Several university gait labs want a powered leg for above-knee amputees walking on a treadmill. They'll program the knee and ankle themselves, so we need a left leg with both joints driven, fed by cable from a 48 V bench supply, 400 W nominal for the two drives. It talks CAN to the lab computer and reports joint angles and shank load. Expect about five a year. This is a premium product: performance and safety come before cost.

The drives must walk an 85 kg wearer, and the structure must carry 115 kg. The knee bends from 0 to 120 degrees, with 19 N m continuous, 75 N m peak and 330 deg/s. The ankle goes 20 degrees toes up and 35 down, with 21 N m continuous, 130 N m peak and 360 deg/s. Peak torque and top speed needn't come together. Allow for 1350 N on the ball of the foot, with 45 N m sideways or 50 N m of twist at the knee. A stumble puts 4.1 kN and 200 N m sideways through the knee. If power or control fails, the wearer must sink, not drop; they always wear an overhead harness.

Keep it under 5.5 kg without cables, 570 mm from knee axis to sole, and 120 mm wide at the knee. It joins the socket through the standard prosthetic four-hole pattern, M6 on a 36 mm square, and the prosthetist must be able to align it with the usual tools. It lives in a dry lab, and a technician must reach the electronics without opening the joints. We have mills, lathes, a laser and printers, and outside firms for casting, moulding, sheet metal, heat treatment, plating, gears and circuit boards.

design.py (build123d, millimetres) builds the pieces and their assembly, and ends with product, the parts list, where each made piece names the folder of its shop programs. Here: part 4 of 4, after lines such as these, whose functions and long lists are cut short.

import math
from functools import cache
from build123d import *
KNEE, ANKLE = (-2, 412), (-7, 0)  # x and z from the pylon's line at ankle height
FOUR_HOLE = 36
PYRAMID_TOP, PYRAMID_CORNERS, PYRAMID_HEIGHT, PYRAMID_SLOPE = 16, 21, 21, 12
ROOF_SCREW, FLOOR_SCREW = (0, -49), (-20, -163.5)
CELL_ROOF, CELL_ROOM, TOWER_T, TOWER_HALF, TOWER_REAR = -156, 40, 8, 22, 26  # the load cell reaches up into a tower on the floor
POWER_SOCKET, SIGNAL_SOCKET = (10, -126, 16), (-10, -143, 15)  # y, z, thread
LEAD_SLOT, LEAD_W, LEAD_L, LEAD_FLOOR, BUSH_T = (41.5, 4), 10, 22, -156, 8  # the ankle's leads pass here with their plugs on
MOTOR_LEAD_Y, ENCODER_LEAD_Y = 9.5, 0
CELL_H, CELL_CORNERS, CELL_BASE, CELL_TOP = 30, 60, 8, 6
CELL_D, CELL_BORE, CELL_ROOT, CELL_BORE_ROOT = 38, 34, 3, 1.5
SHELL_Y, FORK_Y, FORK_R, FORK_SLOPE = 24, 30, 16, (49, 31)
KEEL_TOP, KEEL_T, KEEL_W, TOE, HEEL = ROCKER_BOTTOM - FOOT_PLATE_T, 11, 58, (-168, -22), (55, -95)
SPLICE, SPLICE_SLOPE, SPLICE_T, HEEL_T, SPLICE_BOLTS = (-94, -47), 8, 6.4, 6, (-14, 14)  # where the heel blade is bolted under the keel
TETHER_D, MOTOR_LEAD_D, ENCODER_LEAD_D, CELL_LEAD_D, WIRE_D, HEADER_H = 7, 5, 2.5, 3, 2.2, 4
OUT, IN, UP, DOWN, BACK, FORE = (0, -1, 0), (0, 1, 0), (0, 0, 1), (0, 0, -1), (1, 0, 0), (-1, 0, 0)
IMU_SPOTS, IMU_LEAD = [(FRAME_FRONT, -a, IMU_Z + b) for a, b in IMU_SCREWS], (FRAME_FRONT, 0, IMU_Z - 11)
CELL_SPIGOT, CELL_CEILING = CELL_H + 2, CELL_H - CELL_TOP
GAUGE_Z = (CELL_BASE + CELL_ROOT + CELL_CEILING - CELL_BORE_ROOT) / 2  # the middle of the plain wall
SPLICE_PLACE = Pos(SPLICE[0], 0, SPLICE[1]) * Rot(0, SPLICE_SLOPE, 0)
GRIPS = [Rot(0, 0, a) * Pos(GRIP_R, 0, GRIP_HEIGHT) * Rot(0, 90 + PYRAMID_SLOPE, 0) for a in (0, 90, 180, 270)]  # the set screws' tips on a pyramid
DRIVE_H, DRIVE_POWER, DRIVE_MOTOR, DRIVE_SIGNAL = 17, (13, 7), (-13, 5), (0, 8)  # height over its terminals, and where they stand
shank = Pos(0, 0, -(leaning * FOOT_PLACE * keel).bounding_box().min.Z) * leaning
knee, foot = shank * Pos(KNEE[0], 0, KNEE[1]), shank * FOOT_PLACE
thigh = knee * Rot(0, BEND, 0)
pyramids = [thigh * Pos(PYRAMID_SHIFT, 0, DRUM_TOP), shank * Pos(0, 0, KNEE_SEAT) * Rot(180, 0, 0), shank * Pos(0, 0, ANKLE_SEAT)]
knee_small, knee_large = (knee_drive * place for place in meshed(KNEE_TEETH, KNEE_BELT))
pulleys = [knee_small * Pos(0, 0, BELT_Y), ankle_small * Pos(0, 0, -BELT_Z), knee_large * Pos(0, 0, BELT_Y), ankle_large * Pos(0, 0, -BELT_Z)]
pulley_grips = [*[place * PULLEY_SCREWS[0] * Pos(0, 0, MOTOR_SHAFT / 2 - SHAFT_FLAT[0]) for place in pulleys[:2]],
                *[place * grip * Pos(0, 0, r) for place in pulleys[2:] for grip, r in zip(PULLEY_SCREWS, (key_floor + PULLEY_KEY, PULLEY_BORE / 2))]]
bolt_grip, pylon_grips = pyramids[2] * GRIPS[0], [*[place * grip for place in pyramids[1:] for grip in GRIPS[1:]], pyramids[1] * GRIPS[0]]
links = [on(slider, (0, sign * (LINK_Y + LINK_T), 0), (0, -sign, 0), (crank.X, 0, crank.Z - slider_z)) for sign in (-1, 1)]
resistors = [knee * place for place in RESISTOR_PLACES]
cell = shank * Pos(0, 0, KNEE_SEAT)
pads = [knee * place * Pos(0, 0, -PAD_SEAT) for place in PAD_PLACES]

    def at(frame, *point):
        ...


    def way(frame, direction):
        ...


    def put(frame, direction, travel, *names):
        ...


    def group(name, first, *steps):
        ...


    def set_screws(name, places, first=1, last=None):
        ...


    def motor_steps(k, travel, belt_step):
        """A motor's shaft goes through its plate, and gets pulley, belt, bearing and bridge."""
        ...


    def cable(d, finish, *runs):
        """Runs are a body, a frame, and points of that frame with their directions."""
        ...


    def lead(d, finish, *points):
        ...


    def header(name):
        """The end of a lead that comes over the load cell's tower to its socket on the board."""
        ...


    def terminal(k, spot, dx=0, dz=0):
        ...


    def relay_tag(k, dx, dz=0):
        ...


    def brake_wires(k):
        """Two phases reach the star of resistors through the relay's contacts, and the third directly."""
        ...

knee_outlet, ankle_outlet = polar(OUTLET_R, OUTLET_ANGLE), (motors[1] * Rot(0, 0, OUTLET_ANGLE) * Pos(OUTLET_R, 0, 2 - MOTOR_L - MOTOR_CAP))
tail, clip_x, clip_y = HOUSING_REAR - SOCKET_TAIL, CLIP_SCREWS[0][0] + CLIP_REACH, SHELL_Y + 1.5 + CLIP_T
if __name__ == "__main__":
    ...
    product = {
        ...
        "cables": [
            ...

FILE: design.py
            cable(MOTOR_LEAD_D, "black rubber", ("shank", ankle_outlet, ((0, 0, 0), DOWN)),
                  ("shank", knee, *[((LEAD_SLOT[0], MOTOR_LEAD_Y, z), UP) for z in (LEAD_FLOOR - BUSH_T, LEAD_FLOOR)], ((27, 5, -143), FORE), ((10, 2, -139), FORE), (terminal(1, DRIVE_MOTOR, dz=4.5), IN))),
            *brake_wires(0), *brake_wires(1),
            lead(2, "grey rubber", (relay_tag(0, 11), IN), ((22.5, 8, -109), DOWN), (relay_tag(1, 11, 4), OUT)),
            lead(2, "grey rubber", (relay_tag(1, 11, -4), IN), ((21, 8, -128), DOWN), ((12, -2, -135), (-1, -2, -1)), *header("relays")),
            lead(3.5, "grey rubber", ((tail, *SIGNAL_SOCKET[:2]), FORE), ((14, -9, -135), FORE), *header("tether")),
            lead(2, "grey rubber", (terminal(0, DRIVE_SIGNAL), OUT), ((11, 9, -117), DOWN), ((13, 2, -133), (0, -1, -1)), *header("knee drive")),
            lead(2, "grey rubber", (terminal(1, DRIVE_SIGNAL), OUT), *header("ankle drive")),
            lead(2, "black rubber", ((1.6, -27, -31), (2, 0, -5)), ((14, -26.5, -62), (2, 0, -5)), ((21, -26.5, -78), (2, 0, -5)), ((29, -18, -100), (0, 1, -4)), ((29, -14, -124), DOWN),
                 ((8, -12, -139), FORE), *header("knee encoder")),
            cable(ENCODER_LEAD_D, "black rubber", ("shank", shank, ((ANKLE[0] + 4, FORK_Y + 6.5, 7), (4, 0, 7)), ((17, FORK_Y + 2, 33), (1, 0, 2)), ((clip_x, clip_y, 53), UP), ((clip_x, clip_y, 109), UP),
                                                   ((24, 26, 160), UP), ((31, 13, 215), (1, -2, 6))),
                  ("shank", knee, *[((LEAD_SLOT[0], ENCODER_LEAD_Y, z), UP) for z in (LEAD_FLOOR - BUSH_T, LEAD_FLOOR)], ((28, -2, -145), FORE), ((-4, -6, -143), FORE), *header("ankle encoder"))),
            lead(2, "black rubber", (IMU_LEAD, BACK), ((-13.5, -2, -103), DOWN), ((-9, -8, -135), (1, -1, -3)), *header("inertial unit")),
            cable(CELL_LEAD_D, "grey rubber", ("shank", cell, ((0, CELL_BORE / 2 - 0.3, GAUGE_Z), OUT), ((0, 7, GAUGE_Z - 1), OUT), ((0, 0, CELL_CEILING), UP), ((0, 0, CELL_H + TOWER_T), UP)),
                  ("shank", knee, ((-5, -6, -139), (-1, -1, 0)), *header("load cell"))),
        ],
        "order": [
            group("drum", "Knee drum", put(thigh, OUT, 20, "Outer drum cover"), put(thigh, OUT, 20, "Cover screw"),  # the drum backs the cover's thin pilot as the bearing is pressed in
                  put(thigh, OUT, 20, "Knee bearing outer", "Knee bearing inner"), put(thigh, OUT, 10, "Encoder ring")),
            group("input", "Input shaft", put(knee_large, BACK, 8, "Key"), put(knee, IN, 45, "Wave generator"), put(knee, IN, 30, "Input spacer")),
            group("inner cover", "Inner drum cover", put(thigh, IN, 12, "Knee support bearing outer", "Knee support bearing inner")),
            group("gauged cell", "Load cell", put(knee, DOWN, 25, "Strain gauges"), put(knee, UP, 12, "Cell bush")),
            group("frame", "Knee frame", put(knee, OUT, 12, "Frame dowel-1-3"), put(knee, IN, 12, "Frame dowel-4-6"), *[put(place, UP, 10, f"Knee pad-{k + 1}") for k, place in enumerate(pads)],
                  put(knee, BACK, 20, "Power socket", "Signal socket"), put(knee, FORE, 12, "Power socket nut", "Signal socket nut"), put(knee, FORE, 10, "Inertial unit"),
                  put(knee, FORE, 15, "Inertial unit screw"), put(resistors[0], UP, 3, "Braking resistor"), put(resistors[0], DOWN, 12, "Resistor screw"),
                  put(knee, DOWN, 20, "@gauged cell"), put(knee, DOWN, 45, "Load cell screw")),
            group("side plate", "Side plate", put(knee, OUT, 15, "Input bearing outer", "Input bearing inner")),
            group("drives", "Drive cover", put(knee, OUT, 15, "Servo drive"), put(knee, IN, 12, "Drive screw")),
            group("lid", "Bay lid", put(knee, OUT, 5, "Black panel"), put(knee, IN, 10, "Controller board"), put(knee, IN, 10, "Board screw")),
            group("knee module", "Knee housing", put(knee, IN, 10, "End bearing outer-1", "End bearing inner-1"), put(knee, OUT, 10, "Encoder reader"), put(knee, OUT, 10, "Encoder screw-1-2"),
                  put(knee, IN, 20, "Shorting relay"), put(knee, IN, 35, "Relay screw"),
                  put(knee, IN, 30, "@drum"), put(knee, IN, 55, "Flexspline"), put(knee, IN, 50, "Clamp ring"), put(knee, IN, 60, "Flexspline screw"), put(knee, IN, 30, "Circular spline"),
                  put(knee, IN, 55, "@input"), put(knee, IN, 35, "@inner cover"), put(knee, IN, 35, "Spline screw"), put(knee, IN, 80, "@frame"), put(knee, OUT, 15, "Roof screw"),
                  put(knee, IN, 40, "@side plate"), put(knee, IN, 70, "Housing screw", "Side plate screw"), put(pulleys[2], BACK, 8, "Pulley key-1"), put(knee, IN, 20, "Knee pulley"),
                  *set_screws("Pulley set screw", pulley_grips, 3, 4), *motor_steps(1, 95, {"put": ["Knee belt-1"], "in_place": "wound"}),
                  put(knee, IN, 25, "Belt cover"), put(knee, IN, 30, "Belt cover screw")),
            group("carrier", "Nut carrier", put(shank, UP, 6, "Track pad-1-2")),
            group("retainer", "Retainer", put(shank, UP, 6, "Track pad-3-4")),
            group("screw", "Ball screw, Ball nut", put(shank, UP, 85, "@carrier"), put(pulleys[3], BACK, 8, "Pulley key-2"), put(shank, UP, 25, "Screw pulley"), *set_screws("Pulley set screw", pulley_grips, 5)),

            *[group(name, f"Link-{k + 1}", put(links[k], UP, 10, f"Link bush-{2 * k + 1}-{2 * k + 2}")) for k, name in enumerate(("outer link", "inner link"))],
            group("rocker", "Foot rocker", put(foot, OUT, 55, "Ankle shaft"), put(foot, IN, 6, "Magnet holder"), put(foot, IN, 6, "Magnet"), put(foot, OUT, 50, "Toe pin"), put(foot, UP, 12, "Spring pin"),
                  put(foot, UP, 35, "Ankle spring")),
            *[group(name, name.capitalize(), put(shank, inward, 30, f"Ankle bush-{k + 1}"), put(shank, inward, 25, f"Track liner-{2 * k + 1}-{2 * k + 2}"))
              for k, (name, inward) in enumerate((("outer ankle half", IN), ("inner ankle half", OUT)))],
            group("top plate", "Top plate", put(shank, DOWN, 10, "End bearing outer-2", "End bearing inner-2")),
            group("ankle drive", "Motor plate", *motor_steps(2, 25, put(shank, DOWN, 20, "Ankle belt"))),  # lowered on its case, it drops the belt over the screw's pulley, which is open above
            group("pylon", "Pyramid adapter-3", put(shank, UP, 25, "Double adapter"), *set_screws("Pylon set screw", pylon_grips, 4), *set_screws("Pylon bolt", [bolt_grip])),
            group("receiver", "Socket collar", put(thigh, DOWN, 10, "Socket receiver"), put(thigh, DOWN, 35, "Collar screw")),
            {"put": ["Thrust block-1"]}, put(shank, OUT, 12, "Block dowel-1"), put(shank, IN, 12, "Block dowel-2"), put(shank, UP, 20, "Thrust bearing outer", "Thrust bearing inner"),
            put(shank, UP, 10, "@retainer"), put(shank, DOWN, 30, "Retainer screw"), put(shank, UP, 50, "@screw"), put(shank, DOWN, 15, "Lock nut"),
            put(shank, OUT, 15, "@outer link"), put(shank, IN, 15, "@inner link"), put(shank, OUT, 10, "Guide shoe-1"), put(shank, IN, 10, "Guide shoe-2"),
            put(foot, BACK, 25, "Link spacer"), put(foot, DOWN, 40, "@rocker"), put(foot, OUT, 55, "Crank pin"), put(foot, IN, 6, "Crank circlip"),
            put(shank, OUT, 35, "@outer ankle half"), put(shank, IN, 35, "@inner ankle half"), put(shank, OUT, 35, "Post screw", "Block screw-1-2"), put(shank, IN, 20, "Block screw-3-4"),
            put(shank, IN, 10, "Ankle encoder", "Cable clip"), put(shank, IN, 5, "Clip washer"), put(shank, IN, 12, "Encoder screw-3-4", "Clip screw"),
            put(shank, UP, 40, "Belt case"), put(shank, UP, 50, "Belt case screw"), put(shank, UP, 30, "@ankle drive"),
            put(shank, UP, 12, "Top dowel"), put(shank, UP, 12, "@top plate"), put(shank, UP, 90, "Motor plate screw"), put(shank, UP, 90, "@pylon"), put(shank, UP, 110, "Top plate screw", "Long top plate screw"),
            put(shank, BACK, 40, "Motor guard"), put(shank, OUT, 12, "Motor guard screw-1"), put(shank, IN, 12, "Motor guard screw-2"),
            put(foot, DOWN, 10, "Foot plate"), put(foot, DOWN, 15, "Keel blade"), put(foot, DOWN, 5, "Backing plate"), put(foot, DOWN, 35, "Foot bolt"),
            put(foot * SPLICE_PLACE, DOWN, 15, "Heel blade"), put(foot * SPLICE_PLACE, UP, 10, "Heel washer"), put(foot * SPLICE_PLACE, UP, 20, "Heel bolt"),
            group("knee", "Pyramid adapter-2", put(knee, UP, 10, "@knee module"), put(knee, DOWN, 25, "Pyramid screw-5-8"), put(thigh, UP, 10, "Pyramid adapter-1"), put(thigh, UP, 25, "Pyramid screw-1-4")),
            # the knee's pyramid hooks under the rear set screw, which a ball-end key reaches over the motor
            {"put": ["@knee"], "path": [[8 * v for v in way(shank * Rot(0, -PYRAMID_SLOPE - 1, 0), UP)], [25 * v for v in way(shank, UP)]]},
            *set_screws("Pylon set screw", pylon_grips, 1, 3),
            put(knee, DOWN, 15, "Cable bush"), put(knee, IN, 25, "@drives"), put(knee, IN, 12, "Drive cover screw"), put(knee, OUT, 20, "@lid"), put(knee, OUT, 15, "Lid screw"),  # all leads are plugged in first
            put(thigh, UP, 25, "@receiver"), *set_screws("Receiver set screw", [pyramids[0] * grip for grip in GRIPS]),
            put(knee, BACK, 15, "Power plug"), put(knee, BACK, 15, "Signal plug", "Signal plug boot"),
        ],
        "show": [{"move": {"ankle": 20}, "seconds": 0.6},
                 {"move": {"knee": 48, "ankle": -5}, "seconds": 0.9}, {"move": {"knee": -8, "ankle": -8}, "seconds": 1}, {"move": {"knee": 0, "ankle": -18}, "seconds": 0.7},
                 {"move": {"knee": 85, "ankle": 30}, "seconds": 1.5}, {"move": {"knee": 0, "ankle": 0}, "seconds": 1.4}],
        "stands": False,
        "mounted": ["Socket collar-1"],
        "spec": {"grams": 4300,
                 "volts": 48, "watts": 400, "mates": [["Socket collar-1", f"holes {FOUR_HOLE}"]],
                 "loads": [{"joint": "knee", "newton_metres": 75}, {"joint": "ankle", "newton_metres": 130},  # the drives walk a wearer of 85 kg
                           {"on": "Foot plate-1", "newtons": 1350, "way": way(shank, UP), "at": at(foot, 0, 0, KEEL_TOP)},  # structure and stops must carry one of 115 kg, also on the ball of the foot, which the ankle's back doesn't do yet
                           {"on": "Keel blade-1", "newtons": 1350, "way": way(shank, UP), "at": at(foot * SPLICE_PLACE, -30, 0, -SPLICE_T)},
                           {"on": "Knee frame-1", "newtons": 1350, "way": way(shank, UP), "at": at(knee, 0, 34, CELL_ROOF)},  # walking: 45 N m in the knee's frontal plane
                           *[{"on": "Knee frame-1", "newtons": 4100, "way": way(shank, UP), "at": at(knee, 0, y, CELL_ROOF)} for y in (-49, 49)],  # a stumble: 200 N m to either side
                           {"on": "Knee frame-1", "newtons": 1000, "way": way(shank, BACK), "at": at(knee, 0, 50, ROOF_SCREW[1])}]},  # a twist: 50 N m about the shank
    }
